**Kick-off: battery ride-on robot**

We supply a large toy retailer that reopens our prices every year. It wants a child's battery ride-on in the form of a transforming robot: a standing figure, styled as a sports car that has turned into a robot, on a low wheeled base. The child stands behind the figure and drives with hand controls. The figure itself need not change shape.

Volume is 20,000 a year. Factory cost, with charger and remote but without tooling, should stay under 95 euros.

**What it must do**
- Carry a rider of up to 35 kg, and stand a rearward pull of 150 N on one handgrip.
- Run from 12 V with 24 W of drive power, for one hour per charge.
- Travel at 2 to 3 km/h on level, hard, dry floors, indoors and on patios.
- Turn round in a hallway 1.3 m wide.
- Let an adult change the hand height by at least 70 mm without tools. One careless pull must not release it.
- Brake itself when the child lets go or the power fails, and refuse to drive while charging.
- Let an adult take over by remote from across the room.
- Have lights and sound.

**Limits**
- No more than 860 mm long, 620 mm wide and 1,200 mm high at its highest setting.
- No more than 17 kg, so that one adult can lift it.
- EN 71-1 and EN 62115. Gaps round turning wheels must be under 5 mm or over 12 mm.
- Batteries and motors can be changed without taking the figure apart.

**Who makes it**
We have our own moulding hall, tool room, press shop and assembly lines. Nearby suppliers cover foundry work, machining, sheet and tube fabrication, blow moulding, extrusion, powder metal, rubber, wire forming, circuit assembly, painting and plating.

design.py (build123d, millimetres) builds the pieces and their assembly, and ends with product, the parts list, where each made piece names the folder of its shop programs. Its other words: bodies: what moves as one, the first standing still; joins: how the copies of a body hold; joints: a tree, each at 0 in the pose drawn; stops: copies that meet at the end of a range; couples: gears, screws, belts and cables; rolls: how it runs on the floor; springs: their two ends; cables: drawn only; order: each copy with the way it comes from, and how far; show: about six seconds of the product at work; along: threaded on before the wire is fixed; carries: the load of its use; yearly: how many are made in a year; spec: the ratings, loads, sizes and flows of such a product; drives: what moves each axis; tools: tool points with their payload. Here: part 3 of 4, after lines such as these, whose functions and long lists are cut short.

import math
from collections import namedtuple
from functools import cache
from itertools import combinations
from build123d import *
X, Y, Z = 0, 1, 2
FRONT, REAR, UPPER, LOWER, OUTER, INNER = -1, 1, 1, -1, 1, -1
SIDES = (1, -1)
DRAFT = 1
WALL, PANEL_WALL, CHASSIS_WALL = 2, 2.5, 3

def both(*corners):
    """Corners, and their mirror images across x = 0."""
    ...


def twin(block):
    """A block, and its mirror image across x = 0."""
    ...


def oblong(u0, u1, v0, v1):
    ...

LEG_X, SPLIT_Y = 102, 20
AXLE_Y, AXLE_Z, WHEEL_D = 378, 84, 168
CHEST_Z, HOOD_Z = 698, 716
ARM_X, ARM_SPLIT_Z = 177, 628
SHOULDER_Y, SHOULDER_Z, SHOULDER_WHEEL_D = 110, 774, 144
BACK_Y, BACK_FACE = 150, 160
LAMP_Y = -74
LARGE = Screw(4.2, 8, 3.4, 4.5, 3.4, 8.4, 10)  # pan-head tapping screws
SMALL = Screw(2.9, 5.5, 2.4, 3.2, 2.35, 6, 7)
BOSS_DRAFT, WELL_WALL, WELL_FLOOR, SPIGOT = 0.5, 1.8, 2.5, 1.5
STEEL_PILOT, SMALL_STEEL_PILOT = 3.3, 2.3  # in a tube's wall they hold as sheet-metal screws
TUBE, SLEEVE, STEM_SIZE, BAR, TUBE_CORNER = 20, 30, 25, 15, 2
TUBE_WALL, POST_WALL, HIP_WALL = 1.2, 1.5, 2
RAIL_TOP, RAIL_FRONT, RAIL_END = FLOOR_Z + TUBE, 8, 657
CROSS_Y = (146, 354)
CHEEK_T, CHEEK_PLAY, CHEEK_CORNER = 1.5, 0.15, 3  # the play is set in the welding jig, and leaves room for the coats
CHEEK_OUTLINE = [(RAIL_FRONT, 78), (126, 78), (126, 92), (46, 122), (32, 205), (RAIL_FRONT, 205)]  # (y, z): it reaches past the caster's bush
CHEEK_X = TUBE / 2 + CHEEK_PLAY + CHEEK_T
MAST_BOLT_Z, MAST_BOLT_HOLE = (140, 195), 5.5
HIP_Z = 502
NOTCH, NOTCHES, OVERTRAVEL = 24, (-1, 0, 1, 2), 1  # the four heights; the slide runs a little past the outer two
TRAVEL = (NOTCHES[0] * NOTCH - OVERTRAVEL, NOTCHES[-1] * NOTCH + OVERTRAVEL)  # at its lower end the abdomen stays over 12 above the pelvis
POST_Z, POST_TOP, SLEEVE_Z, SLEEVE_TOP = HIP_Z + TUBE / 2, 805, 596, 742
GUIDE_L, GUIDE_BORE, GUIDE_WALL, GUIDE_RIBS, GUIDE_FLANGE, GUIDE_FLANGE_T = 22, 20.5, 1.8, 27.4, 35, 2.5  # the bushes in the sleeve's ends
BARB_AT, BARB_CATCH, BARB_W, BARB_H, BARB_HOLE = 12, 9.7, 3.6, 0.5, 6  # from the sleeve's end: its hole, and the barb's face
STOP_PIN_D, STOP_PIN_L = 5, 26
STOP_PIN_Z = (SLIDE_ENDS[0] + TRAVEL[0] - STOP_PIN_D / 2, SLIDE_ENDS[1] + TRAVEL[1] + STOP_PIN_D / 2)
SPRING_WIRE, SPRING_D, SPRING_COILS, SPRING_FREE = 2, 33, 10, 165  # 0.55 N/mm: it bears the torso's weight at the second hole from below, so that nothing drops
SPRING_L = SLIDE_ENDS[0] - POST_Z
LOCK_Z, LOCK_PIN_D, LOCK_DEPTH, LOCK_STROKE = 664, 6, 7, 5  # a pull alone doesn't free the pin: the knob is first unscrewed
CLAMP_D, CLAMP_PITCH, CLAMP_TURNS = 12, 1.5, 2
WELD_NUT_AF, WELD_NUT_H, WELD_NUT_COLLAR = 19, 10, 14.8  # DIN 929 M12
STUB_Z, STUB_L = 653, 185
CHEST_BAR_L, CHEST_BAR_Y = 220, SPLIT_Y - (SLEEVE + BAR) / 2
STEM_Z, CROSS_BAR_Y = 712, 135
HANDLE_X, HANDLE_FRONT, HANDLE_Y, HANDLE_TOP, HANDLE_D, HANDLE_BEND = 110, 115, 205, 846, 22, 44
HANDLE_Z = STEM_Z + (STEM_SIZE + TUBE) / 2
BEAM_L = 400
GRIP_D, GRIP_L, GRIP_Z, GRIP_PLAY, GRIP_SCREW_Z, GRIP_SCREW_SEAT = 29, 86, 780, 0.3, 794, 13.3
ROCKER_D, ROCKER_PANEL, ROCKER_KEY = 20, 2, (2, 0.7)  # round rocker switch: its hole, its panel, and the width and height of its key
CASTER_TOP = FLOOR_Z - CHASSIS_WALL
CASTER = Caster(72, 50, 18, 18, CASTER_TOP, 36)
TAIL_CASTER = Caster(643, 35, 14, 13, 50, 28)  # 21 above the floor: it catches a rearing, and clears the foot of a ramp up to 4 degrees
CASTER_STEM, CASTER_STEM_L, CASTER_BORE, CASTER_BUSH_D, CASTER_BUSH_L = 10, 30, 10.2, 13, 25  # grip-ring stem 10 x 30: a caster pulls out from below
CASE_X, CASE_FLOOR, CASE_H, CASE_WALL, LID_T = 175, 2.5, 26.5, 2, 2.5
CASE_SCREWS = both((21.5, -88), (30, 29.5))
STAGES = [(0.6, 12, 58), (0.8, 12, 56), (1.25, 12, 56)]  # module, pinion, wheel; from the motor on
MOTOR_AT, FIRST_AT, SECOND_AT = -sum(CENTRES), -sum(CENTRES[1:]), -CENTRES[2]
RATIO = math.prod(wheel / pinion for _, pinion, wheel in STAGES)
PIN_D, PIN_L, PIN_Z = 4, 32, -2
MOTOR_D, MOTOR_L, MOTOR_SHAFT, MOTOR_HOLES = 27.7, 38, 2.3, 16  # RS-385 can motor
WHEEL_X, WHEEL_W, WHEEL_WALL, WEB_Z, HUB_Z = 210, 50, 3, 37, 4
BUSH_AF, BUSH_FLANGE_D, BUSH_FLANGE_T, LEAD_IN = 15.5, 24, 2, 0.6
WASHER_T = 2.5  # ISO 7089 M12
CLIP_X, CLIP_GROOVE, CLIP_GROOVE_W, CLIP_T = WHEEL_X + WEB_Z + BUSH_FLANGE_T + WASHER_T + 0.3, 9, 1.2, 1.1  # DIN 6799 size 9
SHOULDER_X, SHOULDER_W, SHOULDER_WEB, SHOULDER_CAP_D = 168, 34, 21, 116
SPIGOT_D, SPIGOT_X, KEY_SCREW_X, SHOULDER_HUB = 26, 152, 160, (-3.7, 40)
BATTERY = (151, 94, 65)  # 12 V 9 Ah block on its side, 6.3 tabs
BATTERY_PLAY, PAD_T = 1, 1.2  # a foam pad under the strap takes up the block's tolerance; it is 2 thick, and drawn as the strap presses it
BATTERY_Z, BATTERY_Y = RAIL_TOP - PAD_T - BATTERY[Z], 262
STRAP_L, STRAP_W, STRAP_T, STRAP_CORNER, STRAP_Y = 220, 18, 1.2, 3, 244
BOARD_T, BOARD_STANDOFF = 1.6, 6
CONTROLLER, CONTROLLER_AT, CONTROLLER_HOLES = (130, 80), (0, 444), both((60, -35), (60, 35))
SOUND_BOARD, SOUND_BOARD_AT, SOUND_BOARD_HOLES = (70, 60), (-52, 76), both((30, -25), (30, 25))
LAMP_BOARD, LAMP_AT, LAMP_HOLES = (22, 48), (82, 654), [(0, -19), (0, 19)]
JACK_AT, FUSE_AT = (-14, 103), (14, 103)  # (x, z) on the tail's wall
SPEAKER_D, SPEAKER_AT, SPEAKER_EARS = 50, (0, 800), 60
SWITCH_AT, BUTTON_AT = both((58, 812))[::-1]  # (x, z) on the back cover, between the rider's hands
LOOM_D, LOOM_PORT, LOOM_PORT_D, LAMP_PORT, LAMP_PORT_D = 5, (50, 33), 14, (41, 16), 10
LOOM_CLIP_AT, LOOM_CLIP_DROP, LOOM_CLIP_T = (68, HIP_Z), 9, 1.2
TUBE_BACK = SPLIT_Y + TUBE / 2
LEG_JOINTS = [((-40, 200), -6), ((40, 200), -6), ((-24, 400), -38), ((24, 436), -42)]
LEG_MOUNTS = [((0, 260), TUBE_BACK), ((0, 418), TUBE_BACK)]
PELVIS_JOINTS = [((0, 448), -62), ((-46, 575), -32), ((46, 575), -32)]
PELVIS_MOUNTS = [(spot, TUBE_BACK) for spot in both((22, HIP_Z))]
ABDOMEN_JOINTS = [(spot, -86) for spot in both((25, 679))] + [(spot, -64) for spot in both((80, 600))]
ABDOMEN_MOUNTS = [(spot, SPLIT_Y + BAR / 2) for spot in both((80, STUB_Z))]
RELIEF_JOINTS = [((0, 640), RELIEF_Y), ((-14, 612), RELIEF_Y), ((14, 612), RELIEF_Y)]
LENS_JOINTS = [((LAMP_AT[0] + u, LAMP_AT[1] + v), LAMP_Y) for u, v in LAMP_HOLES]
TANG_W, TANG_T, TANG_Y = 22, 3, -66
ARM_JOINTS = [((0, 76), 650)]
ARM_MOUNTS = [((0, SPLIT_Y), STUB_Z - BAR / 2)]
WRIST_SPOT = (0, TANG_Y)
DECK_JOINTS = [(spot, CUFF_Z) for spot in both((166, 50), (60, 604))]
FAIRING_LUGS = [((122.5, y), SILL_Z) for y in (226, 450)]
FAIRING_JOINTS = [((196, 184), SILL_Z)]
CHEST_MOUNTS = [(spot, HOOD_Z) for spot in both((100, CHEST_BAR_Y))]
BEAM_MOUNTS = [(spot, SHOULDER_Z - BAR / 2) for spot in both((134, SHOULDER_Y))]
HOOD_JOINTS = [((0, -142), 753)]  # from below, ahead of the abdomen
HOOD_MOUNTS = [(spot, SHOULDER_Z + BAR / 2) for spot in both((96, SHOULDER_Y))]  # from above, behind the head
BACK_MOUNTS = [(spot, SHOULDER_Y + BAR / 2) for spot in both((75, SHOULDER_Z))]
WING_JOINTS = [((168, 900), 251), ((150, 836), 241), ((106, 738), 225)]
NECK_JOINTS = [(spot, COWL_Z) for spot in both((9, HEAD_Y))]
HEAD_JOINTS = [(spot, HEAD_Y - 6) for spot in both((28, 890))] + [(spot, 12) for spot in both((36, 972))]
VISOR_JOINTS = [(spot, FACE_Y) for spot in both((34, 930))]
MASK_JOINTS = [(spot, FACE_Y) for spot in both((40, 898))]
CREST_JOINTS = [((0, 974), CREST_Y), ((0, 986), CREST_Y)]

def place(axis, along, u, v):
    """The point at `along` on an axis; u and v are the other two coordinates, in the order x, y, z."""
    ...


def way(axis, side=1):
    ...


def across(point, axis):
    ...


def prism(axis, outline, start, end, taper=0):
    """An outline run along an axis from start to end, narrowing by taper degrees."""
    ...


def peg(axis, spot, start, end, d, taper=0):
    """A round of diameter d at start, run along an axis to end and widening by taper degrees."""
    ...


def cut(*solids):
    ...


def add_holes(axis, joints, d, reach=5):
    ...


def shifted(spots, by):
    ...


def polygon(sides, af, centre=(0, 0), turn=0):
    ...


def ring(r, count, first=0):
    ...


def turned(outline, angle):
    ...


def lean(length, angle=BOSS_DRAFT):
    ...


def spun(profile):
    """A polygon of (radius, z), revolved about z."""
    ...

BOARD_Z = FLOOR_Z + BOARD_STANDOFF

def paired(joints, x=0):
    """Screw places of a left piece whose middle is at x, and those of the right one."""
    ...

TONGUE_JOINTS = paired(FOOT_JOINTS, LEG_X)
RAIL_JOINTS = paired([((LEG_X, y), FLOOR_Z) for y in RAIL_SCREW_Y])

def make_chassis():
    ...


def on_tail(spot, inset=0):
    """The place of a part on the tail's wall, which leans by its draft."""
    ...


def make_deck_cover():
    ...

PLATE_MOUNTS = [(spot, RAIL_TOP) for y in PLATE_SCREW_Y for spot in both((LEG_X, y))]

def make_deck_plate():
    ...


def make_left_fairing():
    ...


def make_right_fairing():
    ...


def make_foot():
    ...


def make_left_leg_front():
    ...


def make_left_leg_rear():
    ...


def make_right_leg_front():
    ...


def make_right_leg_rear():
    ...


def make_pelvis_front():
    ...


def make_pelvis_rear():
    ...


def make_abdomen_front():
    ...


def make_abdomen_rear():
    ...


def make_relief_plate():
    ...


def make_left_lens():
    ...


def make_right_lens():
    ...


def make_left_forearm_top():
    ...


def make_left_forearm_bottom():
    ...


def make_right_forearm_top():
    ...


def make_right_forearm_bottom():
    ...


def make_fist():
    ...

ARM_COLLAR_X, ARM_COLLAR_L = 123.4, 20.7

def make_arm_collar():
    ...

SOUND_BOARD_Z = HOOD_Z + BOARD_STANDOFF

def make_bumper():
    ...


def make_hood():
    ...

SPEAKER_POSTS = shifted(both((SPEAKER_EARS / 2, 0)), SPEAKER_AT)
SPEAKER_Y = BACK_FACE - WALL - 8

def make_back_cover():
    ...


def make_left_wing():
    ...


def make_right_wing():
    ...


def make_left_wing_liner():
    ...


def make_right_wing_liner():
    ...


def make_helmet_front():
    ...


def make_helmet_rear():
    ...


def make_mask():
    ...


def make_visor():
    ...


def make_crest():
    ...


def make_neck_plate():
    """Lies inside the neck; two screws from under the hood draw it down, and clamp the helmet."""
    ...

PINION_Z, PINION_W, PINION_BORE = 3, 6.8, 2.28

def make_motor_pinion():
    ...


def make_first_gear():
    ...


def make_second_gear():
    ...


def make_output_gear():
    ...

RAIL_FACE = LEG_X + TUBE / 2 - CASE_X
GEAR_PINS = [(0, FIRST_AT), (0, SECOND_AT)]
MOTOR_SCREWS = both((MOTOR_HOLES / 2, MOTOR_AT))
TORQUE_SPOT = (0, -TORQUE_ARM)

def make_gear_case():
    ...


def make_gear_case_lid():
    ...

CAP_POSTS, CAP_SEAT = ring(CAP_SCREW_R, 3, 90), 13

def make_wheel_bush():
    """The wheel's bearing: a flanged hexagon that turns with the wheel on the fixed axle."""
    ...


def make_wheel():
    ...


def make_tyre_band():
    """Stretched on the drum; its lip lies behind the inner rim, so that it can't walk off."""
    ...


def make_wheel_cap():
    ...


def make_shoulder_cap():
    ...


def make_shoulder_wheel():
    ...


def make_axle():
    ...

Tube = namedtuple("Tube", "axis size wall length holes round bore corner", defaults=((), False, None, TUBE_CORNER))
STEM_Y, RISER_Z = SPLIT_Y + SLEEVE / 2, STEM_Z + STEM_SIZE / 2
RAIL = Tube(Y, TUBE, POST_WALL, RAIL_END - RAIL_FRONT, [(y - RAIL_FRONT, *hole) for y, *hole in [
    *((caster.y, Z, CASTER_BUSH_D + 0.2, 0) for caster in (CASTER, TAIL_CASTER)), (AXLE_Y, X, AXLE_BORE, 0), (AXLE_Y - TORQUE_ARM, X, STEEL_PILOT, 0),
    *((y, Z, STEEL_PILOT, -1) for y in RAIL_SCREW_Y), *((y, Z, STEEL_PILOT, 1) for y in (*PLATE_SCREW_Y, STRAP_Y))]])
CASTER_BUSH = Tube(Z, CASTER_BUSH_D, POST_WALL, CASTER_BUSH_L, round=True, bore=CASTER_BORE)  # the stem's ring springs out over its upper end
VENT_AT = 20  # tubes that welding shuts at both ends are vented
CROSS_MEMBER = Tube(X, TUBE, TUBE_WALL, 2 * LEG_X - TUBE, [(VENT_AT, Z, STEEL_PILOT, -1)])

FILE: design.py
LEG_TUBE = Tube(Z, TUBE, TUBE_WALL, HIP_Z - TUBE / 2 - RAIL_TOP,
                [(z - RAIL_TOP, X, MAST_BOLT_HOLE, 0) for z in MAST_BOLT_Z] + [(z - RAIL_TOP, Y, STEEL_PILOT, 1) for (_, z), _ in LEG_MOUNTS])
HIP_BEAM = Tube(X, TUBE, HIP_WALL, 2 * LEG_X + TUBE, [(x + LEG_X + TUBE / 2, Y, STEEL_PILOT, 1) for (x, _), _ in PELVIS_MOUNTS + [(LOOM_CLIP_AT, TUBE_BACK)]], corner=2.5)
POST = Tube(Z, TUBE, POST_WALL, POST_TOP - POST_Z, [(LOCK_Z + k * NOTCH - POST_Z, Y, LOCK_PIN_D + 0.5, 1) for k in NOTCHES] + [(z - POST_Z, Y, STOP_PIN_D, 0) for z in STOP_PIN_Z])
HEIGHT_SLEEVE = Tube(Z, SLEEVE, TUBE_WALL, SLEEVE_TOP - SLEEVE_Z,
                     [(LOCK_Z - SLEEVE_Z, Y, WELD_NUT_COLLAR, 1), *((along, X, BARB_HOLE, 0) for along in (BARB_AT, SLEEVE_TOP - SLEEVE_Z - BARB_AT))])
ARM_STUB = Tube(X, BAR, TUBE_WALL, STUB_L, [(ABDOMEN_MOUNTS[0][0][0] - SLEEVE / 2, Y, STEEL_PILOT, 0), (ARM_X - SLEEVE / 2, Z, STEEL_PILOT, -1)])
CHEST_BAR = Tube(X, BAR, TUBE_WALL, CHEST_BAR_L, [(x + CHEST_BAR_L / 2, Z, STEEL_PILOT, -1) for (x, _), _ in CHEST_MOUNTS])
STEM = Tube(Y, STEM_SIZE, TUBE_WALL, CROSS_BAR_Y + TUBE / 2 + 3 - STEM_Y)
CROSS_BAR_L = 2 * (HANDLE_X - 6)
CROSS_BAR = Tube(X, TUBE, TUBE_WALL, CROSS_BAR_L, [(CROSS_BAR_L / 2 + side * HANDLE_X, Y, HANDLE_D, 0) for side in SIDES])  # its ends are notched to fit the handlebars
RISER = Tube(Z, BAR, TUBE_WALL, SHOULDER_Z - BAR / 2 - RISER_Z, [(VENT_AT, X, STEEL_PILOT, 1)])
SHOULDER_BEAM = Tube(X, BAR, TUBE_WALL, BEAM_L, [(x + BEAM_L / 2, axis, STEEL_PILOT, wall) for x, axis, wall in [
    *((x, Z, -1) for (x, _), _ in BEAM_MOUNTS), *((x, Y, 1) for (x, _), _ in BACK_MOUNTS), *((x, Z, 1) for (x, _), _ in HOOD_MOUNTS), *((side * KEY_SCREW_X, Z, 1) for side in SIDES)]])


def tube(spec):
    with BuildPart() as part:
        with BuildSketch(Plane((0, 0, 0), x_dir=way((spec.axis + 1) % 3), z_dir=way(spec.axis))):
            if spec.round:
                Circle(spec.size / 2)
                Circle(spec.bore / 2, mode=Mode.SUBTRACT)
            else:
                RectangleRounded(spec.size, spec.size, spec.corner)
                RectangleRounded(spec.size - 2 * spec.wall, spec.size - 2 * spec.wall, spec.corner - spec.wall, mode=Mode.SUBTRACT)
        extrude(amount=spec.length)
        for along, axis, d, wall in spec.holes:
            cut(peg(axis, across(way(spec.axis, along), axis), 0 if wall else -spec.size, (wall or 1) * spec.size, d))
    return part.part


def make_rail():
    return tube(RAIL)


def make_caster_bush():
    return tube(CASTER_BUSH)


def make_cross_member():
    return tube(CROSS_MEMBER)


def make_mast_cheek():
    """Welded on a rail's side, with its z across the rail: a pair holds a leg tube, and spreads its moment along the rail."""
    with BuildPart() as part:
        with BuildSketch() as flat:
            Polygon(*CHEEK_OUTLINE, align=None)
            fillet(flat.vertices(), CHEEK_CORNER)
            with Locations(*[(SPLIT_Y, z) for z in MAST_BOLT_Z]):
                Circle(MAST_BOLT_HOLE / 2, mode=Mode.SUBTRACT)
        extrude(amount=CHEEK_T)
    return part.part


def make_leg_tube():
    return tube(LEG_TUBE)


def make_hip_beam():
    return tube(HIP_BEAM)


def make_post():
    return tube(POST)


def make_height_sleeve():
    return tube(HEIGHT_SLEEVE)


def make_arm_stub():
    return tube(ARM_STUB)


def make_chest_bar():
    return tube(CHEST_BAR)


def make_stem():
    return tube(STEM)


def make_cross_bar():
    return tube(CROSS_BAR)


def make_riser():
    return tube(RISER)


def make_shoulder_beam():
    return tube(SHOULDER_BEAM)


def guide_bore():
    """Narrowest in its middle, where the mould's two pins meet."""
    return [prism(Z, polygon(4, GUIDE_BORE), GUIDE_L / 2, end, -BOSS_DRAFT) for end in (-GUIDE_FLANGE_T, GUIDE_L)]


BARB_PLANS = twin(oblong(GUIDE_BORE / 2 + GUIDE_WALL, SLEEVE / 2, -BARB_W / 2, BARB_W / 2))


def make_guide_bush():
    """Lines an end of the sleeve and slides on the post; z runs into the sleeve. Ribs centre it and pass the tube's seam; two barbs snap into the tube's holes."""
    body, tip = GUIDE_BORE / 2 + GUIDE_WALL, SLEEVE / 2 - TUBE_WALL + BARB_H
    barb = [(body - 1, 0), (body, 0), (body + lean(BARB_CATCH, DRAFT), BARB_CATCH), (tip, BARB_CATCH), (tip, BARB_CATCH + 1), (body - 1, BARB_CATCH + 7)]
    with BuildPart() as part:
        add(prism(Z, polygon(4, GUIDE_FLANGE), 0, -GUIDE_FLANGE_T, DRAFT))
        add(prism(Z, polygon(4, 2 * body), 0, GUIDE_L, BOSS_DRAFT))
        add([prism(Z, turned(oblong(body - 1, GUIDE_RIBS / 2, v - 0.7, v + 0.7), angle), 0, GUIDE_L - 2, BOSS_DRAFT) for angle in range(0, 360, 90) for v in (-8, 8)])
        add([prism(Y, outline, -BARB_W / 2, BARB_W / 2) for outline in twin(barb)])
        cut(*guide_bore(), *[prism(Z, plan, -GUIDE_FLANGE_T, 0) for plan in BARB_PLANS])  # the mould reaches under the barbs through the flange
    return part.part


def make_height_spring():
    return turned_part((SPRING_D / 2 - SPRING_WIRE, 0), (SPRING_D / 2, 0), (SPRING_D / 2, SPRING_L), (SPRING_D / 2 - SPRING_WIRE, SPRING_L))


HANDLE_REACH, HANDLE_RISE = HANDLE_Y - HANDLE_FRONT, HANDLE_TOP - HANDLE_Z

def make_handlebar():
    """One for each hand. It is open at both ends, so that the rocker's lead drops through with its plug on."""
    with BuildPart() as part:
        with BuildLine(Plane.YZ):
            FilletPolyline((0, HANDLE_RISE), (0, 0), (-HANDLE_REACH, 0), radius=HANDLE_BEND)
        with BuildSketch(Plane((0, 0, HANDLE_RISE))):
            Circle(HANDLE_D / 2)
            Circle(HANDLE_D / 2 - TUBE_WALL, mode=Mode.SUBTRACT)
        sweep()
        cut(peg(Y, (0, GRIP_SCREW_Z - HANDLE_Z), 0, HANDLE_D, SMALL_STEEL_PILOT))
    return part.part


def grip_skin():
    return spun([(0, 0), (GRIP_D / 2 + 3, 0), (GRIP_D / 2 + 3, 2), (GRIP_D / 2, 4), (GRIP_D / 2 - 0.8, GRIP_L - 1.5), (GRIP_D / 2 - 1.8, GRIP_L), (0, GRIP_L)])


def grip_screw_hole():
    """The seat and the hole for the screw that holds and clocks the grip; a slide forms them."""
    spot = (0, GRIP_SCREW_Z - GRIP_Z)
    return [peg(Y, spot, GRIP_SCREW_SEAT, GRIP_D / 2 + 1, SMALL.well, DRAFT), peg(Y, spot, HANDLE_D / 2 - 0.5, GRIP_SCREW_SEAT, SMALL.clear)]


def make_grip():
    """A rigid housing for the rocker: lands centre it at the handlebar's end, ribs seat it there, and a screw draws its rear land onto the tube."""
    land, seat, panel, (key_w, key_h) = (HANDLE_D + GRIP_PLAY) / 2, HANDLE_TOP - GRIP_Z, GRIP_L - ROCKER_PANEL, ROCKER_KEY
    with BuildPart() as part:
        add(grip_skin())
        cut(peg(Z, (0, 0), panel, 0, 2 * land + 0.5, BOSS_DRAFT))
        add([prism(Z, turned(oblong(land + lean(seat - 2), land + 1.5, -1.2, 1.2), angle), 2, panel + 0.5, -BOSS_DRAFT) for angle in (90, 210, 330)])
        add([prism(Z, turned(oblong(ROCKER_D / 2 + 0.2, land + 1.2, -0.8, 0.8), angle), seat, panel + 0.5, -BOSS_DRAFT) for angle in range(45, 360, 90)])
        cut(peg(Z, (0, 0), panel, GRIP_L, ROCKER_D), prism(Z, oblong(-key_w / 2 - 0.1, key_w / 2 + 0.1, 0, ROCKER_D / 2 + key_h + 0.1), panel, GRIP_L))
        cut(*grip_screw_hole())
    return part.part


def make_battery_strap():
    with BuildPart() as part:
        with BuildSketch():
            RectangleRounded(STRAP_L, STRAP_W, STRAP_CORNER)
            with Locations(*both((LEG_X, 0))):
                Circle(LARGE.clear / 2, mode=Mode.SUBTRACT)
        extrude(amount=STRAP_T)
    return part.part


# ---------------------------------------------------------------- boards
BOARD_CORNER, BOARD_HOLE = 2, 3.2


def board(size, holes):
    with BuildPart() as part:
        with BuildSketch():
            RectangleRounded(*size, BOARD_CORNER)
            with Locations(*holes):
                Circle(BOARD_HOLE / 2, mode=Mode.SUBTRACT)
        extrude(amount=BOARD_T)
    return part.part


def make_controller_board():
    return board(CONTROLLER, CONTROLLER_HOLES)


def make_sound_board():
    return board(SOUND_BOARD, SOUND_BOARD_HOLES)


def make_lamp_board():
    return board(LAMP_BOARD, LAMP_HOLES)


# ---------------------------------------------------------------- bought parts
def turned_part(*profile):
    with BuildPart() as part:
        add(spun(profile))
    return part.part


def pan_screw(d, length, head, head_h, point):
    """Pan head with a cross recess."""
    with BuildPart() as part:
        add(spun([(0, -length), (d / 2 - point / 2, -length), (d / 2, point - length), (d / 2, 0), (head / 2, 0), (head / 2, 0.55 * head_h), (0.33 * head, head_h), (0, head_h)]))
        with Locations((0, 0, head_h)):
            for turn in (0, 90):
                Box(0.5 * head, 0.12 * head, head_h, rotation=(0, 0, turn), mode=Mode.SUBTRACT)
    return part.part


def make_tapping_screw(screw, length):
    return pan_screw(screw.d, length, screw.head, screw.head_h, 0.8 * screw.d)


def make_nut(d, af, high, collar=0):
    with BuildPart() as part:
        add(prism(Z, polygon(6, af), 0, high))
        if collar:
            add(peg(Z, (0, 0), high, high + collar, af - 0.6))
        cut(peg(Z, (0, 0), 0, high + collar, d))
    return part.part


def make_axle_washer():
    return turned_part((6.5, 0), (12, 0), (12, WASHER_T), (6.5, WASHER_T))


def make_axle_clip():
    with BuildPart() as part:
        with BuildSketch():
            Circle(9.25)
            Circle(CLIP_GROOVE / 2, mode=Mode.SUBTRACT)
            with Locations((5, 0)):
                Rectangle(10, 7.6, mode=Mode.SUBTRACT)
        extrude(amount=CLIP_T)
    return part.part


def make_pin(d, length):
    return turned_part((0, 0), (d / 2 - 0.4, 0), (d / 2, 0.4), (d / 2, length - 0.4), (d / 2 - 0.4, length), (0, length))


MOTOR_TABS = both((10, 0))


def make_motor_can():
    with BuildPart() as part:
        add(spun([(0, -MOTOR_L - 2), (5, -MOTOR_L - 2), (5, -MOTOR_L), (MOTOR_D / 2, -MOTOR_L), (MOTOR_D / 2, -1), (MOTOR_D / 2 - 1, 0), (5, 0), (5, 2.4), (0, 2.4)]))
        add([prism(Z, shifted(oblong(-0.25, 0.25, -1.4, 1.4), spot), -MOTOR_L, -MOTOR_L - 5) for spot in MOTOR_TABS])
        cut(peg(Z, (0, 0), -MOTOR_L, 3, MOTOR_SHAFT + 0.06), *[peg(Z, spot, -5, 0, 2.5) for spot in both((MOTOR_HOLES / 2, 0))])
    return part.part


def make_motor_shaft():
    return turned_part((0, 0.2 - MOTOR_L), (MOTOR_SHAFT / 2, 0.2 - MOTOR_L), (MOTOR_SHAFT / 2, 11), (0, 11))


BATTERY_TABS, TAB_L = both((61, BATTERY[Z] - 9)), 7


def make_battery():
    with BuildPart() as part:
        Box(*BATTERY, align=(Align.CENTER, Align.CENTER, Align.MIN))
        fillet(part.edges().filter_by(Axis.Y), 2)
        add([prism(Y, shifted(oblong(-3.15, 3.15, -0.4, 0.4), spot), BATTERY[Y] / 2, BATTERY[Y] / 2 + TAB_L) for spot in BATTERY_TABS])
    return part.part


CASTER_RACE = 6


def caster_hub(caster):
    return caster.d / 2 - caster.height


def make_caster_stem(caster):
    r, race, ring = CASTER_STEM / 2, caster.race / 2, CASTER_BUSH_L + 0.1
    return turned_part((0, -CASTER_RACE - 7), (9, -CASTER_RACE - 7), (9, -CASTER_RACE - 4.1), (5, -CASTER_RACE - 4.1), (5, -CASTER_RACE), (race, -CASTER_RACE), (race, -2), (race - 3, 0),
                       (r, 0), (r, ring), (r + 0.5, ring + 0.3), (r + 0.5, ring + 1.5), (r, ring + 2.5), (r, CASTER_STEM_L - 1), (r - 1, CASTER_STEM_L), (0, CASTER_STEM_L))


def make_caster_fork(caster):
    top, cheek, hub, race = -CASTER_RACE - 0.05, caster.w / 2 + 0.5, caster_hub(caster), caster.race / 2
    with BuildPart() as part:
        add(peg(Z, (0, 0), top, top - 4, caster.race + 2))
        outline = [(4 - race, top - 3), (race - 3, top - 3), (caster.trail + 7, hub), (caster.trail + 3, hub - 7), (caster.trail - 7, hub - 6)]
        add([prism(X, outline, side * cheek, side * (cheek + 2)) for side in SIDES])
        add(peg(X, (caster.trail, hub), -cheek - 4, cheek + 4, 6))
        cut(peg(Z, (0, 0), 0, top - 4, 10.1), peg(Z, (0, 0), top - 4, top - 7.5, 18.4))
    return part.part


def make_caster_wheel(caster):
    r, w = caster.d / 2, caster.w / 2
    return turned_part((3.05, -w), (r - 2, -w), (r, 2 - w), (r, w - 2), (r - 2, w), (3.05, w))


def make_weld_nut():
    """Its collar centres it in the sleeve's hole."""
    with BuildPart() as part:
        add([prism(Z, polygon(6, WELD_NUT_AF), 0, WELD_NUT_H), peg(Z, (0, 0), 0, -TUBE_WALL, WELD_NUT_COLLAR - 0.1)])
        cut(peg(Z, (0, 0), -TUBE_WALL, WELD_NUT_H, CLAMP_D))
    return part.part


# A pull-pin clamping knob; z runs back from the post's face, and its spring is inside.
PLUNGER_THREAD, PLUNGER_HEX, PLUNGER_L, KNOB_D, KNOB_Z = (2, 22), 12, 56, 36, (72, 86)


def make_plunger_body():
    """Its nose clamps the post; the knob turns it by the hexagon."""
    r, (start, end) = CLAMP_D / 2, PLUNGER_THREAD
    with BuildPart() as part:
        add(spun([(0, 0), (r - 1, 0), (r - 1, start - 1), (r, start), (r, end), (r - 0.5, end), (r - 0.5, PLUNGER_L - 16), (0, PLUNGER_L - 16)]))
        add(prism(Z, polygon(6, PLUNGER_HEX), PLUNGER_L - 16, PLUNGER_L))
        cut(peg(Z, (0, 0), 0, PLUNGER_L, LOCK_PIN_D + 0.06))
    return part.part


def make_plunger_pin():
    r, skirt, (under, top) = LOCK_PIN_D / 2, PLUNGER_L - 12, KNOB_Z
    with BuildPart() as part:
        add(spun([(0, skirt), (9, skirt), (9, under - 3), (KNOB_D / 2, under + 2), (KNOB_D / 2, top - 3), (KNOB_D / 2 - 3, top), (0, top)]))
        cut(prism(Z, polygon(6, PLUNGER_HEX + 0.2), skirt, PLUNGER_L), *[peg(Z, spot, under - 3, top, 10) for spot in ring(KNOB_D / 2 + 2.5, 6)])
        add(spun([(0, -LOCK_DEPTH), (r - 0.8, -LOCK_DEPTH), (r, 0.8 - LOCK_DEPTH), (r, PLUNGER_L), (0, PLUNGER_L)]))
    return part.part


def make_cord_grip():
    r, bore_r = LOOM_PORT_D / 2, LOOM_D / 2
    return turned_part((bore_r, -PANEL_WALL - 5), (r - 0.8, -PANEL_WALL - 5), (r + 0.5, -PANEL_WALL), (r - 0.1, -PANEL_WALL), (r - 0.1, 0), (r + 1.5, 0), (r + 1.5, 2), (bore_r, 2))


def make_loom_clip():
    """P-clip; z runs out of the face that it is screwed to."""
    eye = (-LOOM_CLIP_DROP, LOOM_D / 2 + LOOM_CLIP_T)
    with BuildPart() as part:
        add([prism(Z, oblong(-5, 5, -LOOM_CLIP_DROP, 5), 0, 2 * LOOM_CLIP_T), peg(X, eye, -5, 5, LOOM_D + 2 * LOOM_CLIP_T - 0.1)])
        cut(peg(X, eye, -5, 5, LOOM_D))
        add_holes(Z, [((0, 0), 0)], LARGE.clear)
    return part.part


def make_battery_pad():
    with BuildPart() as part:
        Box(BATTERY[X], STRAP_W, PAD_T, align=(Align.CENTER, Align.CENTER, Align.MAX))
    return part.part


def make_main_switch():
    with BuildPart() as part:
        add([prism(Z, oblong(-9.5, 9.5, -6.35, 6.35), -11, 0), prism(Z, oblong(-10.5, 10.5, -7.5, 7.5), 0, 2), prism(Y, [(-8.3, 2), (8.3, 2), (8.3, 3), (-8.3, 5)], -5, 5)])
        add([prism(Z, oblong(x - 0.4, x + 0.4, -2.4, 2.4), -11, -17.1) for x in (-3.5, 3.5)])
    return part.part


def make_charge_jack():
    return turned_part((0, -13), (3.25, -13), (3.25, -8), (4, -8), (4, 0), (5, 0), (5, 2), (2.8, 2), (2.8, -7), (1, -7), (1, 0), (0, 0))


def make_fuse_holder():
    with BuildPart() as part:
        add(spun([(0, -27), (2, -27), (2, -22), (4, -22), (4, -9), (6, -9), (6, 0), (7.5, 0), (7.5, 2), (5.5, 2), (5.5, 5), (0, 5)]))
        add(prism(Z, oblong(-5.3, -3.5, -0.4, 0.4), -14, -20))
    return part.part


def make_start_button():
    with BuildPart() as part:
        add(spun([(0, -14), (5, -14), (5, -9), (6, -9), (6, 0), (8, 0), (8, 2), (5.5, 2), (5.5, 4), (0, 5)]))
        add([prism(Z, oblong(x - 0.3, x + 0.3, -1.4, 1.4), -14, -19) for x in (-2.5, 2.5)])
    return part.part


def make_grip_rocker():
    with BuildPart() as part:
        add(spun([(0, -15), (ROCKER_D / 2 - 0.1, -15), (ROCKER_D / 2 - 0.1, 0), (11.5, 0), (11.5, 2), (0, 2)]))
        add(prism(X, [(-8, 2), (8, 2), (8, 5.5), (0, 3.5), (-8, 5.5)], -5, 5))
        add([prism(Y, [(side * 9, -2.05), (side * 10.6, -2.05), (side * 9, -8)], -2, 2) for side in SIDES])  # barbs
        add(prism(Z, oblong(-ROCKER_KEY[0] / 2, ROCKER_KEY[0] / 2, 9, ROCKER_D / 2 + ROCKER_KEY[1]), -8, 0))  # key
        add([prism(Z, oblong(-2.4, 2.4, y - 0.4, y + 0.4), -15, -22) for y in (-6, 0, 6)])
    return part.part


SPEAKER_TABS = both((2, 17))


def make_speaker():
    r = SPEAKER_D / 2
    with BuildPart() as part:
        add(spun([(0, -12), (14, -12), (14, -4), (r - 2, 2), (r, 2), (r, 7.5), (r - 2, 7.5), (8, 2), (0, 3)]))
        add(prism(Z, oblong(-SPEAKER_EARS / 2 - 4, SPEAKER_EARS / 2 + 4, -4, 4), -1, 0))
        add([prism(Z, shifted(oblong(-1.4, 1.4, -0.3, 0.3), spot), -1, -7) for spot in SPEAKER_TABS])
        add_holes(Z, [(spot, 0) for spot in both((SPEAKER_EARS / 2, 0))], SMALL.clear)
    return part.part


# ---------------------------------------------------------------- places
HAND = {1: "left", -1: "right"}
DRIVES = [Location((side * CASE_X, AXLE_Y, AXLE_Z), (0, side * 90, 0)) for side in SIDES]
WHEELS = [Location((side * WHEEL_X, AXLE_Y, AXLE_Z), (0, side * 90, 0)) for side in SIDES]
SHOULDERS = [Location((side * SHOULDER_X, SHOULDER_Y, SHOULDER_Z), (0, side * 90, 0)) for side in SIDES]
CASTERS, TAIL_CASTERS = ([Location((side * LEG_X, caster.y, CASTER_TOP)) for side in SIDES] for caster in (CASTER, TAIL_CASTER))
GRIPS = [Location((side * HANDLE_X, HANDLE_Y, HANDLE_TOP + lean(HANDLE_D / 2)), (-BOSS_DRAFT, 0, 0)) * Pos(0, 0, GRIP_Z - HANDLE_TOP) for side in SIDES]  # each leans by its land's draft
LAMP_BACK = LAMP_Y + WALL + BOARD_T


def facing(axis, side, spot, along):
    """The place of a part whose own z points that way."""
    return Location(Plane(place(axis, along, *spot), x_dir=way(Y if axis == X else X), z_dir=way(axis, side)))


def heads(axis, side, joints, grip):
    """Screws whose heads lie on that side, `grip` away from where the pieces meet."""
    return [facing(axis, side, spot, meet + side * grip) for spot, meet in joints]


def on(places, spots, z):
    return [at * Pos(*spot, z) for at in places for spot in spots]


def at_level(spots, along):
    return [(spot, along) for spot in spots]


LARGE_SCREWS = {  # 4.2 x 13
    "rails": heads(Z, LOWER, RAIL_JOINTS, CHASSIS_WALL),
    "left drive": on(DRIVES[:1], [TORQUE_SPOT], RAIL_FACE + WELL_FLOOR),
    "right drive": on(DRIVES[1:], [TORQUE_SPOT], RAIL_FACE + WELL_FLOOR),
    "strap": heads(Z, UPPER, at_level(both((LEG_X, STRAP_Y)), RAIL_TOP), STRAP_T),
    "feet": heads(Z, LOWER, TONGUE_JOINTS, CHASSIS_WALL),
    "fairings": heads(Z, LOWER, paired(FAIRING_JOINTS + FAIRING_LUGS), CHASSIS_WALL),
    "deck cover": heads(Z, LOWER, DECK_JOINTS, CHASSIS_WALL),
    "deck plate": heads(Z, UPPER, PLATE_MOUNTS, WELL_FLOOR),
    "loom clip": heads(Y, REAR, [(LOOM_CLIP_AT, TUBE_BACK)], 2 * LOOM_CLIP_T),
    "leg mounts": heads(Y, REAR, paired(LEG_MOUNTS, LEG_X), WELL_FLOOR),
    "legs": heads(Y, REAR, paired(LEG_JOINTS, LEG_X), WELL_FLOOR),
    "pelvis mounts": heads(Y, REAR, PELVIS_MOUNTS, WELL_FLOOR),
    "pelvis": heads(Y, REAR, PELVIS_JOINTS, WELL_FLOOR),
    "bumper": heads(Z, LOWER, CHEST_MOUNTS + BEAM_MOUNTS, WELL_FLOOR),
    "wings": heads(Z, UPPER, at_level(both((KEY_SCREW_X, SHOULDER_Y)), SHOULDER_Z), SPIGOT_D / 2 + 0.1),
    "back cover": heads(Y, REAR, BACK_MOUNTS, WELL_FLOOR),
    "hood nose": heads(Z, LOWER, HOOD_JOINTS, WELL_FLOOR),
    "hood mounts": heads(Z, UPPER, HOOD_MOUNTS, WELL_FLOOR),
    "abdomen mounts": heads(Y, REAR, ABDOMEN_MOUNTS, WELL_FLOOR),
    "abdomen": heads(Y, REAR, ABDOMEN_JOINTS, WELL_FLOOR),
    "arm mounts": heads(Z, LOWER, paired(ARM_MOUNTS, ARM_X), WELL_FLOOR),
    "arms": heads(Z, LOWER, paired(ARM_JOINTS, ARM_X), WELL_FLOOR),
    "neck": heads(Z, LOWER, NECK_JOINTS, PANEL_WALL),
    "head": heads(Y, REAR, HEAD_JOINTS, WELL_FLOOR),
}
SMALL_SCREWS = {  # 2.9 x 9.5
    **{f"{HAND[side]} case": on([at], CASE_SCREWS, CASE_H + LID_T) for side, at in zip(SIDES, DRIVES)},
    **{f"{HAND[side]} cap": on([at], CAP_POSTS, WEB_Z + CAP_SEAT + 2) for side, at in zip(SIDES, WHEELS)},
    "controller": heads(Z, UPPER, at_level(shifted(CONTROLLER_HOLES, CONTROLLER_AT), BOARD_Z), BOARD_T),
    **{f"{HAND[side]} shoulder cap": on([at], CAP_POSTS, SHOULDER_WEB + CAP_SEAT + 2) for side, at in zip(SIDES, SHOULDERS)},
    **{f"{HAND[side]} wing": heads(X, -side, [(spot, side * x) for spot, x in WING_JOINTS], WELL_FLOOR) for side in SIDES},
    "sound board": heads(Z, UPPER, at_level(shifted(SOUND_BOARD_HOLES, SOUND_BOARD_AT), SOUND_BOARD_Z), BOARD_T),
    "speaker": heads(Y, FRONT, at_level(SPEAKER_POSTS, SPEAKER_Y), 1),
    "relief": heads(Y, REAR, RELIEF_JOINTS, WALL),
    "face": heads(Y, REAR, VISOR_JOINTS + MASK_JOINTS + CREST_JOINTS, WALL),
}
MAST_BOLTS = [(side, (SPLIT_Y, z)) for side in SIDES for z in MAST_BOLT_Z]


def every(groups):
    return [at for places in groups.values() for at in places]


def screws(*groups):
    """The names of the tapping screws of those groups."""
    return [f"{piece}-{k}" for piece, table in (("Large screw", LARGE_SCREWS), ("Small screw", SMALL_SCREWS))
            for k, group in enumerate((group for group, places in table.items() for _ in places), 1) if group in groups]


def copies(piece, count, first=1):
    return [f"{piece}-{k}" for k in range(first, first + count)]


def ones(*pieces):
    return [f"{piece}-1" for piece in pieces]


def pairs(*pieces):
    return [name for piece in pieces for name in copies(piece, 2)]


if __name__ == "__main__":
    foot = make_foot()
    fist = make_fist()
    arm_collar = make_arm_collar()
    shoulder_wheel = make_shoulder_wheel()
    shoulder_cap = make_shoulder_cap()
    gear_case = make_gear_case()
    gear_case_lid = make_gear_case_lid()
    motor_pinion = make_motor_pinion()
    first_gear = make_first_gear()
    second_gear = make_second_gear()
    output_gear = make_output_gear()
    motor_can = make_motor_can()
    motor_shaft = make_motor_shaft()
    gear_pin = make_pin(PIN_D, PIN_L)
    motor_screw = pan_screw(2.5, 6, 5, 2.1, 0.3)
    wheel = make_wheel()
    tyre_band = make_tyre_band()
    wheel_bush = make_wheel_bush()
    wheel_cap = make_wheel_cap()
    axle_washer = make_axle_washer()
    axle_clip = make_axle_clip()
    caster_stem = make_caster_stem(CASTER)
    caster_fork = make_caster_fork(CASTER)
    caster_wheel = make_caster_wheel(CASTER)
    tail_caster_stem = make_caster_stem(TAIL_CASTER)
    tail_caster_fork = make_caster_fork(TAIL_CASTER)
    tail_caster_wheel = make_caster_wheel(TAIL_CASTER)
    caster_bush = make_caster_bush()
    rail = make_rail()
    cross_member = make_cross_member()
    mast_cheek = make_mast_cheek()
    leg_tube = make_leg_tube()
    mast_bolt = pan_screw(5, 35, 9.5, 3.7, 0.6)
    mast_nut = make_nut(5, 8, 4.7, 1.5)
    stop_pin = make_pin(STOP_PIN_D, STOP_PIN_L)
    guide_bush = make_guide_bush()
    arm_stub = make_arm_stub()
    handlebar = make_handlebar()
    grip = make_grip()
    grip_rocker = make_grip_rocker()
    lamp_board = make_lamp_board()
    panel_nut = make_nut(12, 15, 3)
    large_screw = make_tapping_screw(LARGE, 13)
    wrist_screw = make_tapping_screw(LARGE, 16)
    small_screw = make_tapping_screw(SMALL, 9.5)
    lens_screw = make_tapping_screw(SMALL, 13)
    grip_screw = make_tapping_screw(SMALL, 6.5)
    assembly = Compound(children=[
        Pos(0, 0, 0) * make_chassis(),  # Chassis-1
        Pos(0, 0, 0) * make_deck_cover(),  # Deck cover-1
        Pos(0, 0, 0) * make_deck_plate(),  # Deck plate-1
        Pos(0, 0, 0) * make_left_fairing(),  # Left fairing-1
        Pos(0, 0, 0) * make_right_fairing(),  # Right fairing-1
        *[Pos(side * LEG_X, 0, 0) * foot for side in SIDES],  # Foot
        Pos(LEG_X, 0, 0) * make_left_leg_front(),  # Left leg front-1
        Pos(LEG_X, 0, 0) * make_left_leg_rear(),  # Left leg rear-1
        Pos(-LEG_X, 0, 0) * make_right_leg_front(),  # Right leg front-1
        Pos(-LEG_X, 0, 0) * make_right_leg_rear(),  # Right leg rear-1
        Pos(0, 0, 0) * make_pelvis_front(),  # Pelvis front-1
        Pos(0, 0, 0) * make_pelvis_rear(),  # Pelvis rear-1
        Pos(0, 0, 0) * make_abdomen_front(),  # Abdomen front-1
        Pos(0, 0, 0) * make_abdomen_rear(),  # Abdomen rear-1
        Pos(0, 0, 0) * make_relief_plate(),  # Relief plate-1
        Pos(0, 0, 0) * make_left_lens(),  # Left lens-1
        Pos(0, 0, 0) * make_right_lens(),  # Right lens-1
        Pos(ARM_X, 0, 0) * make_left_forearm_top(),  # Left forearm top-1
        Pos(ARM_X, 0, 0) * make_left_forearm_bottom(),  # Left forearm bottom-1
        Pos(-ARM_X, 0, 0) * make_right_forearm_top(),  # Right forearm top-1
        Pos(-ARM_X, 0, 0) * make_right_forearm_bottom(),  # Right forearm bottom-1
        *[Pos(side * ARM_X, 0, 0) * fist for side in SIDES],  # Fist
        *[Location((side * ARM_COLLAR_X, SPLIT_Y, STUB_Z), (0, 0, 90 - side * 90)) * arm_collar for side in SIDES],  # Arm collar
        Pos(0, 0, 0) * make_bumper(),  # Bumper-1
        Pos(0, 0, 0) * make_hood(),  # Hood-1
        Pos(0, 0, 0) * make_back_cover(),  # Back cover-1
        Pos(0, 0, 0) * make_left_wing(),  # Left wing-1
        Pos(0, 0, 0) * make_right_wing(),  # Right wing-1
        Pos(0, 0, 0) * make_left_wing_liner(),  # Left wing liner-1
        Pos(0, 0, 0) * make_right_wing_liner(),  # Right wing liner-1
        *[at * shoulder_wheel for at in SHOULDERS],  # Shoulder wheel
        *[at * Pos(0, 0, SHOULDER_WEB) * shoulder_cap for at in SHOULDERS],  # Shoulder cap
        Pos(0, 0, 0) * make_neck_plate(),  # Neck plate-1
        Pos(0, 0, 0) * make_helmet_front(),  # Helmet front-1
        Pos(0, 0, 0) * make_helmet_rear(),  # Helmet rear-1
        Pos(0, 0, 0) * make_mask(),  # Mask-1
        Pos(0, 0, 0) * make_visor(),  # Visor-1
        Pos(0, 0, 0) * make_crest(),  # Crest-1
        *[at * gear_case for at in DRIVES],  # Gear case
        *[at * gear_case_lid for at in DRIVES],  # Gear case lid
        *[at * Pos(0, MOTOR_AT, PINION_Z) * motor_pinion for at in DRIVES],  # Motor pinion
        *[at * Pos(0, FIRST_AT, 0) * first_gear for at in DRIVES],  # First gear
        *[at * Pos(0, SECOND_AT, 0) * second_gear for at in DRIVES],  # Second gear
        *[at * output_gear for at in DRIVES],  # Output gear
        *[at * Pos(0, MOTOR_AT, 0) * motor_can for at in DRIVES],  # Motor can
        *[at * Pos(0, MOTOR_AT, 0) * motor_shaft for at in DRIVES],  # Motor shaft
        *[at * gear_pin for at in on(DRIVES, GEAR_PINS, PIN_Z)],  # Gear pin
        *[at * motor_screw for at in on(DRIVES, MOTOR_SCREWS, CASE_FLOOR)],  # Motor screw
        *[at * wheel for at in WHEELS],  # Wheel
        *[at * tyre_band for at in WHEELS],  # Tyre band
        *[at * wheel_bush for at in WHEELS],  # Wheel bush
        *[at * Pos(0, 0, WEB_Z) * wheel_cap for at in WHEELS],  # Wheel cap
        Location((0, AXLE_Y, AXLE_Z), (0, 90, 0)) * make_axle(),  # Axle-1
        *[at * Pos(0, 0, WEB_Z + BUSH_FLANGE_T + 0.2) * axle_washer for at in WHEELS],  # Axle washer
        *[at * Pos(0, 0, CLIP_X - WHEEL_X + 0.05) * axle_clip for at in WHEELS],  # Axle clip
        *[at * caster_stem for at in CASTERS],  # Caster stem
        *[at * caster_fork for at in CASTERS],  # Caster fork
        *[at * Location((0, CASTER.trail, caster_hub(CASTER)), (0, 90, 0)) * caster_wheel for at in CASTERS],  # Caster wheel
        *[at * tail_caster_stem for at in TAIL_CASTERS],  # Tail caster stem
        *[at * tail_caster_fork for at in TAIL_CASTERS],  # Tail caster fork
        *[at * Location((0, TAIL_CASTER.trail, caster_hub(TAIL_CASTER)), (0, 90, 0)) * tail_caster_wheel for at in TAIL_CASTERS],  # Tail caster wheel
        *[at * caster_bush for at in CASTERS + TAIL_CASTERS],  # Caster bush
        *[Pos(side * LEG_X, RAIL_FRONT, AXLE_Z) * rail for side in SIDES],  # Rail
        *[Pos(-CROSS_MEMBER.length / 2, y, AXLE_Z) * cross_member for y in CROSS_Y],  # Cross member
        *[facing(X, 1, (0, 0), side * LEG_X + x) * mast_cheek for side in SIDES for x in (CHEEK_X - CHEEK_T, -CHEEK_X)],  # Mast cheek
        *[Pos(side * LEG_X, SPLIT_Y, RAIL_TOP) * leg_tube for side in SIDES],  # Leg tube
        Pos(-HIP_BEAM.length / 2, SPLIT_Y, HIP_Z) * make_hip_beam(),  # Hip beam-1
        Pos(0, SPLIT_Y, POST_Z) * make_post(),  # Post-1
        *[facing(X, side, spot, side * (LEG_X + CHEEK_X)) * mast_bolt for side, spot in MAST_BOLTS],  # Mast bolt
        *[facing(X, -side, spot, side * (LEG_X - CHEEK_X)) * mast_nut for side, spot in MAST_BOLTS],  # Mast nut
        *[facing(Y, REAR, (0, z), SPLIT_Y - STOP_PIN_L / 2) * stop_pin for z in STOP_PIN_Z],  # Stop pin
        Pos(0, SPLIT_Y, POST_Z) * make_height_spring(),  # Height spring-1
        *[facing(Z, side, (0, SPLIT_Y), z) * guide_bush for side, z in ((UPPER, SLEEVE_Z), (LOWER, SLEEVE_TOP))],  # Guide bush
        Pos(0, SPLIT_Y, SLEEVE_Z) * make_height_sleeve(),  # Height sleeve-1
        *[Location((side * SLEEVE / 2, SPLIT_Y, STUB_Z), (0, 0, 90 - side * 90)) * arm_stub for side in SIDES],  # Arm stub
        Pos(-CHEST_BAR_L / 2, CHEST_BAR_Y, HOOD_Z + BAR / 2) * make_chest_bar(),  # Chest bar-1
        Pos(0, STEM_Y, STEM_Z) * make_stem(),  # Stem-1
        Pos(0, SHOULDER_Y, RISER_Z) * make_riser(),  # Riser-1
        Pos(-BEAM_L / 2, SHOULDER_Y, SHOULDER_Z) * make_shoulder_beam(),  # Shoulder beam-1
        Pos(-CROSS_BAR_L / 2, CROSS_BAR_Y, HANDLE_Z) * make_cross_bar(),  # Cross bar-1
        *[Pos(side * HANDLE_X, HANDLE_Y, HANDLE_Z) * handlebar for side in SIDES],  # Handlebar
        *[at * grip for at in GRIPS],  # Grip
        *[at * Pos(0, 0, GRIP_L) * grip_rocker for at in GRIPS],  # Grip rocker
        facing(Y, REAR, (0, LOCK_Z), STEM_Y) * make_weld_nut(),  # Weld nut-1
        facing(Y, REAR, (0, LOCK_Z), TUBE_BACK) * make_plunger_body(),  # Plunger body-1
        facing(Y, REAR, (0, LOCK_Z), TUBE_BACK) * make_plunger_pin(),  # Plunger pin-1
        Pos(0, BATTERY_Y, BATTERY_Z) * make_battery(),  # Battery-1
        Pos(0, STRAP_Y, RAIL_TOP) * make_battery_strap(),  # Battery strap-1
        Pos(0, STRAP_Y, RAIL_TOP) * make_battery_pad(),  # Battery pad-1
        Pos(*LOOM_PORT, HOOD_Z) * make_cord_grip(),  # Cord grip-1
        facing(Y, REAR, LOOM_CLIP_AT, TUBE_BACK) * Rot(0, 0, 180) * make_loom_clip(),  # Loom clip-1
        Pos(*CONTROLLER_AT, BOARD_Z) * make_controller_board(),  # Controller board-1
        Pos(*SOUND_BOARD_AT, SOUND_BOARD_Z) * make_sound_board(),  # Sound board-1
        *[facing(Y, FRONT, spot, LAMP_BACK) * lamp_board for spot in both(LAMP_AT)],  # Lamp board
        facing(Y, REAR, SWITCH_AT, BACK_FACE) * make_main_switch(),  # Main switch-1
        on_tail(JACK_AT) * make_charge_jack(),  # Charge jack-1
        on_tail(JACK_AT, PANEL_WALL) * Rot(180, 0, 0) * make_nut(8, 13, 4),  # Jack nut-1
        on_tail(FUSE_AT) * Rot(0, 0, 180) * make_fuse_holder(),  # Fuse holder-1
        *[at * panel_nut for at in (on_tail(FUSE_AT, PANEL_WALL) * Rot(180, 0, 0), facing(Y, FRONT, BUTTON_AT, BACK_FACE - WALL))],  # Panel nut
        facing(Y, REAR, BUTTON_AT, BACK_FACE) * make_start_button(),  # Start button-1
        facing(Y, REAR, SPEAKER_AT, SPEAKER_Y) * make_speaker(),  # Speaker-1
        *[at * large_screw for at in every(LARGE_SCREWS)],  # Large screw
        *[at * wrist_screw for at in heads(Z, LOWER, paired([(WRIST_SPOT, ARM_SPLIT_Z)], ARM_X), TANG_T / 2 + WELL_FLOOR)],  # Wrist screw
        *[at * small_screw for at in every(SMALL_SCREWS)],  # Small screw
        *[at * lens_screw for at in heads(Y, REAR, paired(LENS_JOINTS), WALL + BOARD_T)],  # Lens screw
        *[at * grip_screw for at in heads(Y, REAR, at_level(both((HANDLE_X, GRIP_SCREW_Z)), HANDLE_Y), GRIP_SCREW_SEAT - lean(HANDLE_TOP - GRIP_SCREW_Z))],  # Grip screw
    ])

# ---------------------------------------------------------------- product
SILVER, GREY, BLACK, FRAME = "#b9bcc2 paint", "#7f8289 plastic", "#17181a plastic", "black paint"

MADE = [
    ("PP", GREY, ["Deck cover"]),
    ("ABS", GREY, ["Left fairing", "Right fairing", "Foot", "Left leg front", "Left leg rear", "Right leg front",
                   "Right leg rear", "Pelvis front", "Pelvis rear", "Abdomen front", "Abdomen rear",
                   "Left forearm top", "Left forearm bottom", "Right forearm top", "Right forearm bottom", "Back cover", "Neck plate"]),
    ("ABS", SILVER, ["Hood", "Left wing", "Right wing", "Helmet front", "Helmet rear", "Mask", "Relief plate"]),
    ("ABS", BLACK, ["Bumper", "Fist", "Arm collar", "Left wing liner", "Right wing liner", "Grip"]),
    ("ABS", "#5a5e66 plastic", ["Crest"]),
    ("ABS", "chrome", ["Visor", "Wheel cap", "Shoulder cap"]),
    ("PC", "#1c2f9e plastic", ["Left lens", "Right lens"]),  # clear, and blue only while lit
    ("PP", BLACK, ["Chassis", "Deck plate", "Wheel", "Shoulder wheel"]),
    ("TPE", "black rubber", ["Tyre band"]),
    ("PA6-GF30", BLACK, ["Gear case", "Gear case lid"]),
    ("acetal (POM)", "white plastic", ["First gear", "Output gear", "Wheel bush", "Guide bush"]),
    ("PA6", "#e8e0c8 plastic", ["Second gear"]),
    ("sintered steel", "steel", ["Motor pinion"]),
    ("steel C45", "zinc steel", ["Axle"]),
    ("galvanised steel DX51D", "zinc steel", ["Battery strap"]),
    ("spring steel", "steel", ["Height spring"]),
    ("mild steel S235", FRAME, ["Mast cheek", "Rail", "Caster bush", "Cross member", "Leg tube", "Hip beam", "Post", "Height sleeve",
                                "Arm stub", "Chest bar", "Stem", "Riser", "Shoulder beam", "Cross bar", "Handlebar"]),
    ("FR4", "green plastic", ["Controller board", "Sound board", "Lamp board"]),
]
MOTOR, PLUNGER = "DC motor RS-385 12 V 12 W with knurled shaft", "spring pull-pin clamping knob M12x1.5, pin 6, stroke 5"
FRONT_SWIVEL, TAIL_SWIVEL = "swivel caster 50 mm with grip-ring stem 10 x 30, 40 kg", "swivel caster 35 mm with grip-ring stem 10 x 30, 30 kg"
MOTOR_RPM, MOTOR_NM, MOTOR_PEAK_NM, GEAR_EFFICIENCY = 8300, 0.014, 0.034, 0.8  # the peak is at the drivers' limit of 3.2 A
RIDER_KG, RIDER_PULL = 35, 150


def thread(male, d, pitch, start, end, spot=(0, 0)):
    return {"male": male, "d": d, "pitch": pitch, "from": [*spot, start], "to": [*spot, end]}


def unit(name, material, finish, grams, *threads):
    return {"bought": name, "material": material, "finish": finish, "grams": grams, **({"threads": list(threads)} if threads else {})}


BOUGHT = {
    "Motor can": unit(MOTOR, "steel", "zinc steel", 78, *(thread(False, 2.5, 0.45, 0, -5, spot) for spot in both((MOTOR_HOLES / 2, 0)))),
    "Motor shaft": unit(MOTOR, "steel", "steel", 2),
    "Caster stem": unit(FRONT_SWIVEL, "steel", "zinc steel", 45),
    "Caster fork": unit(FRONT_SWIVEL, "steel", "zinc steel", 55),
    "Caster wheel": unit(FRONT_SWIVEL, "PP", BLACK, 25),
    "Tail caster stem": unit(TAIL_SWIVEL, "steel", "zinc steel", 36),
    "Tail caster fork": unit(TAIL_SWIVEL, "steel", "zinc steel", 30),
    "Tail caster wheel": unit(TAIL_SWIVEL, "PP", BLACK, 11),
    "Plunger body": unit(PLUNGER, "steel", "zinc steel", 34, thread(True, CLAMP_D, CLAMP_PITCH, *PLUNGER_THREAD)),
    "Plunger pin": unit(PLUNGER, "steel", BLACK, 32),
    "Weld nut": unit("weld nut DIN 929 M12x1.5", "steel", FRAME, 14, thread(False, CLAMP_D, CLAMP_PITCH, -TUBE_WALL, WELD_NUT_H)),
    "Stop pin": unit("spring pin ISO 8752 5 x 26", "spring steel", "blackened steel", 3),
    "Battery": unit("sealed lead-acid battery 12 V 9 Ah", "ABS", BLACK, 2600),
    "Fuse holder": unit("panel fuse holder 5 x 20 with 10 A fuse", "PA6", BLACK, 6, thread(True, 12, 1, 0, -9)),
    "Start button": unit("momentary push button M12x1, 12 V 1 A", "PA6", "red plastic", 3, thread(True, 12, 1, 0, -9)),
    "Panel nut": unit("panel nut M12x1", "PA6", BLACK, 1, thread(False, 12, 1, 0, 3)),
    "Grip rocker": unit("round keyed rocker switch 20 mm (on)-off-(on) 12 V 1 A", "PA6", "red plastic", 6),
    "Cord grip": unit("strain relief bushing for a 14 mm hole and 5 mm cable", "PA6", BLACK, 1),
    "Loom clip": unit("nylon P-clip for 5 mm cable", "PA6", "white plastic", 0.6),
    "Battery pad": unit("self-adhesive foam strip 151 x 18 x 2", "foam", "black rubber", 1),
    "Speaker": unit("speaker 50 mm 16 ohm 1 W", "steel", "zinc steel", 32),
    **{name: {"bought": size} for name, size in {
        "Gear pin": "ISO2338 4x32", "Motor screw": "ISO7045 M2.5x6", "Axle washer": "ISO7089 M12", "Axle clip": "DIN6799 9",
        "Mast bolt": "ISO7045 M5x35", "Mast nut": "ISO7040 M5",
        "Main switch": "SWITCH rocker", "Charge jack": "JACK 5.5x2.1", "Jack nut": "ISO4035 M8x1",
        "Large screw": "TAPPING 4.2x13", "Wrist screw": "TAPPING 4.2x16", "Small screw": "TAPPING 2.9x9.5", "Lens screw": "TAPPING 2.9x13", "Grip screw": "TAPPING 2.9x6.5"}.items()},
}

TORSO = (ones("Height sleeve", "Chest bar", "Stem", "Riser", "Shoulder beam", "Cross bar", "Weld nut",
              "Abdomen front", "Abdomen rear", "Relief plate", "Left lens", "Right lens",
              "Left forearm top", "Left forearm bottom", "Right forearm top", "Right forearm bottom", "Bumper", "Hood",
              "Back cover", "Left wing", "Right wing", "Left wing liner", "Right wing liner",
              "Neck plate", "Helmet front", "Helmet rear", "Mask", "Visor", "Crest", "Sound board", "Start button", "Speaker", "Main switch", "Cord grip")
         + pairs("Guide bush", "Arm stub", "Handlebar", "Grip", "Grip rocker", "Grip screw", "Fist", "Arm collar", "Lamp board", "Wrist screw", "Shoulder wheel", "Shoulder cap") + copies("Lens screw", 4) + ["Panel nut-2"]
         + screws("bumper", "wings", "back cover", "hood nose", "hood mounts", "abdomen mounts", "abdomen", "arm mounts", "arms", "neck", "head",
                  "left wing", "right wing", "left shoulder cap", "right shoulder cap", "sound board", "speaker", "relief", "face"))
bodies = {"base": ["Chassis-1"], "torso": TORSO, "clamp screw": ["Plunger body-1"], "lock pin": ["Plunger pin-1"]}
FREED = {"clamp": 360 * CLAMP_TURNS, "lock": LOCK_STROKE}
joints = [
    {"name": "height", "type": "slide", "on": "base", "moves": "torso", "at": [0, SPLIT_Y, LOCK_Z], "axis": [0, 0, 1], "range": [*TRAVEL],
     "after": FREED, "holds_by": ["Plunger pin-1", "Post-1"]},
    {"name": "clamp", "type": "screw", "on": "torso", "moves": "clamp screw", "at": [0, STEM_Y, LOCK_Z], "axis": [0, 1, 0], "pitch": CLAMP_PITCH,
     "range": [0, FREED["clamp"]], "holds_by": ["Plunger body-1", "Weld nut-1"]},
    {"name": "lock", "type": "slide", "on": "clamp screw", "moves": "lock pin", "at": [0, STEM_Y, LOCK_Z], "axis": [0, 1, 0],
     "range": [0, LOCK_STROKE], "holds_by": ["Plunger pin-1", "Plunger body-1"]},
]
couples, drives = [], []
joins = [["Main switch-1", "Back cover-1", "snap"], ["Cord grip-1", "Bumper-1", "snap"], ["Battery pad-1", "Battery strap-1", "glue"],
         # MIG welds; the weld nut's thread is plugged for powder coating
         *[[f"{a}-1", f"{b}-1", "weld"] for a, b in (("Post", "Hip beam"), ("Weld nut", "Height sleeve"), ("Chest bar", "Height sleeve"),
             ("Stem", "Height sleeve"), ("Riser", "Stem"), ("Shoulder beam", "Riser"), ("Cross bar", "Stem"))]]
for n, side in enumerate(SIDES, 1):
    hand, of = HAND[side], lambda *pieces: [f"{piece}-{n}" for piece in pieces]
    spins = {
        "wheel": ("base", (WHEEL_X, AXLE_Y, AXLE_Z), X, of("Wheel", "Wheel bush", "Tyre band", "Wheel cap", "Output gear") + screws(f"{hand} cap")),
        "second gear": ("base", (CASE_X, AXLE_Y + SECOND_AT, AXLE_Z), X, of("Second gear")),
        "first gear": ("base", (CASE_X, AXLE_Y + FIRST_AT, AXLE_Z), X, of("First gear")),
        "rotor": ("base", (CASE_X, AXLE_Y + MOTOR_AT, AXLE_Z), X, of("Motor shaft", "Motor pinion")),
        "caster": ("base", (LEG_X, CASTER.y, CASTER_TOP), Z, of("Caster fork")),
        "caster wheel": (f"{hand} caster", (LEG_X, CASTER.y + CASTER.trail, CASTER_TOP + caster_hub(CASTER)), X, of("Caster wheel")),
        "tail caster": ("base", (LEG_X, TAIL_CASTER.y, CASTER_TOP), Z, of("Tail caster fork")),
        "tail caster wheel": (f"{hand} tail caster", (LEG_X, TAIL_CASTER.y + TAIL_CASTER.trail, CASTER_TOP + caster_hub(TAIL_CASTER)), X, of("Tail caster wheel")),
    }
    for name, (carrier, (x, y, z), axis, members) in spins.items():
        bodies[f"{hand} {name}"] = members
        joints.append({"name": f"{hand} {name}", "type": "hinge", "on": carrier, "moves": f"{hand} {name}", "at": [side * x, y, z], "axis": list(way(axis))})
    train = [("wheel", "Output gear"), ("second gear", "Second gear"), ("first gear", "First gear"), ("rotor", "Motor pinion")]
    for (slow, wheel_piece), (fast, pinion_piece), (_, pinion, teeth) in zip(train, train[1:], STAGES[::-1]):
        couples.append({"follows": f"{hand} {fast}", "drive": f"{hand} {slow}", "ratio": -teeth / pinion, "between": of(pinion_piece, wheel_piece)})
    drives.append({"joint": f"{hand} wheel", "by": of("Motor can", "Motor shaft"), "rated": round(MOTOR_NM * RATIO * GEAR_EFFICIENCY, 2),
                   "peak": round(MOTOR_PEAK_NM * RATIO * GEAR_EFFICIENCY, 1), "speed": round(6 * MOTOR_RPM / RATIO), "brake": False})
    bushes = [f"Caster bush-{k}" for k in (n, n + 2)]
    joins += [[*of("Motor pinion", "Motor shaft"), "press"], [*of("Tyre band", "Wheel"), "press"], [*of("Stop pin"), "Post-1", "press"],
              [*of("Grip rocker", "Grip"), "snap"], [*of("Axle clip"), "Axle-1", "snap"], [*of("Guide bush"), "Height sleeve-1", "snap"],
              *[[stem, bush, "snap"] for stem, bush in zip(of("Caster stem", "Tail caster stem"), bushes)],
              *[[*of("Rail"), member, "weld"] for member in copies("Cross member", 2) + bushes + copies("Mast cheek", 2, 2 * n - 1)],
              [*of("Leg tube"), "Hip beam-1", "weld"], [*of("Arm stub"), "Height sleeve-1", "weld"], [*of("Handlebar"), "Cross bar-1", "weld"]]

UP, DOWN, AHEAD, BEHIND = [0, 0, 1], [0, 0, -1], [0, -1, 0], [0, 1, 0]


def put(names, come=None, travel=20):
    names = [names] if isinstance(names, str) else names
    return {"put": names, "from": come, "travel": travel} if come else {"put": names}


def group(name, *steps):
    return {"group": name, "steps": list(steps)}
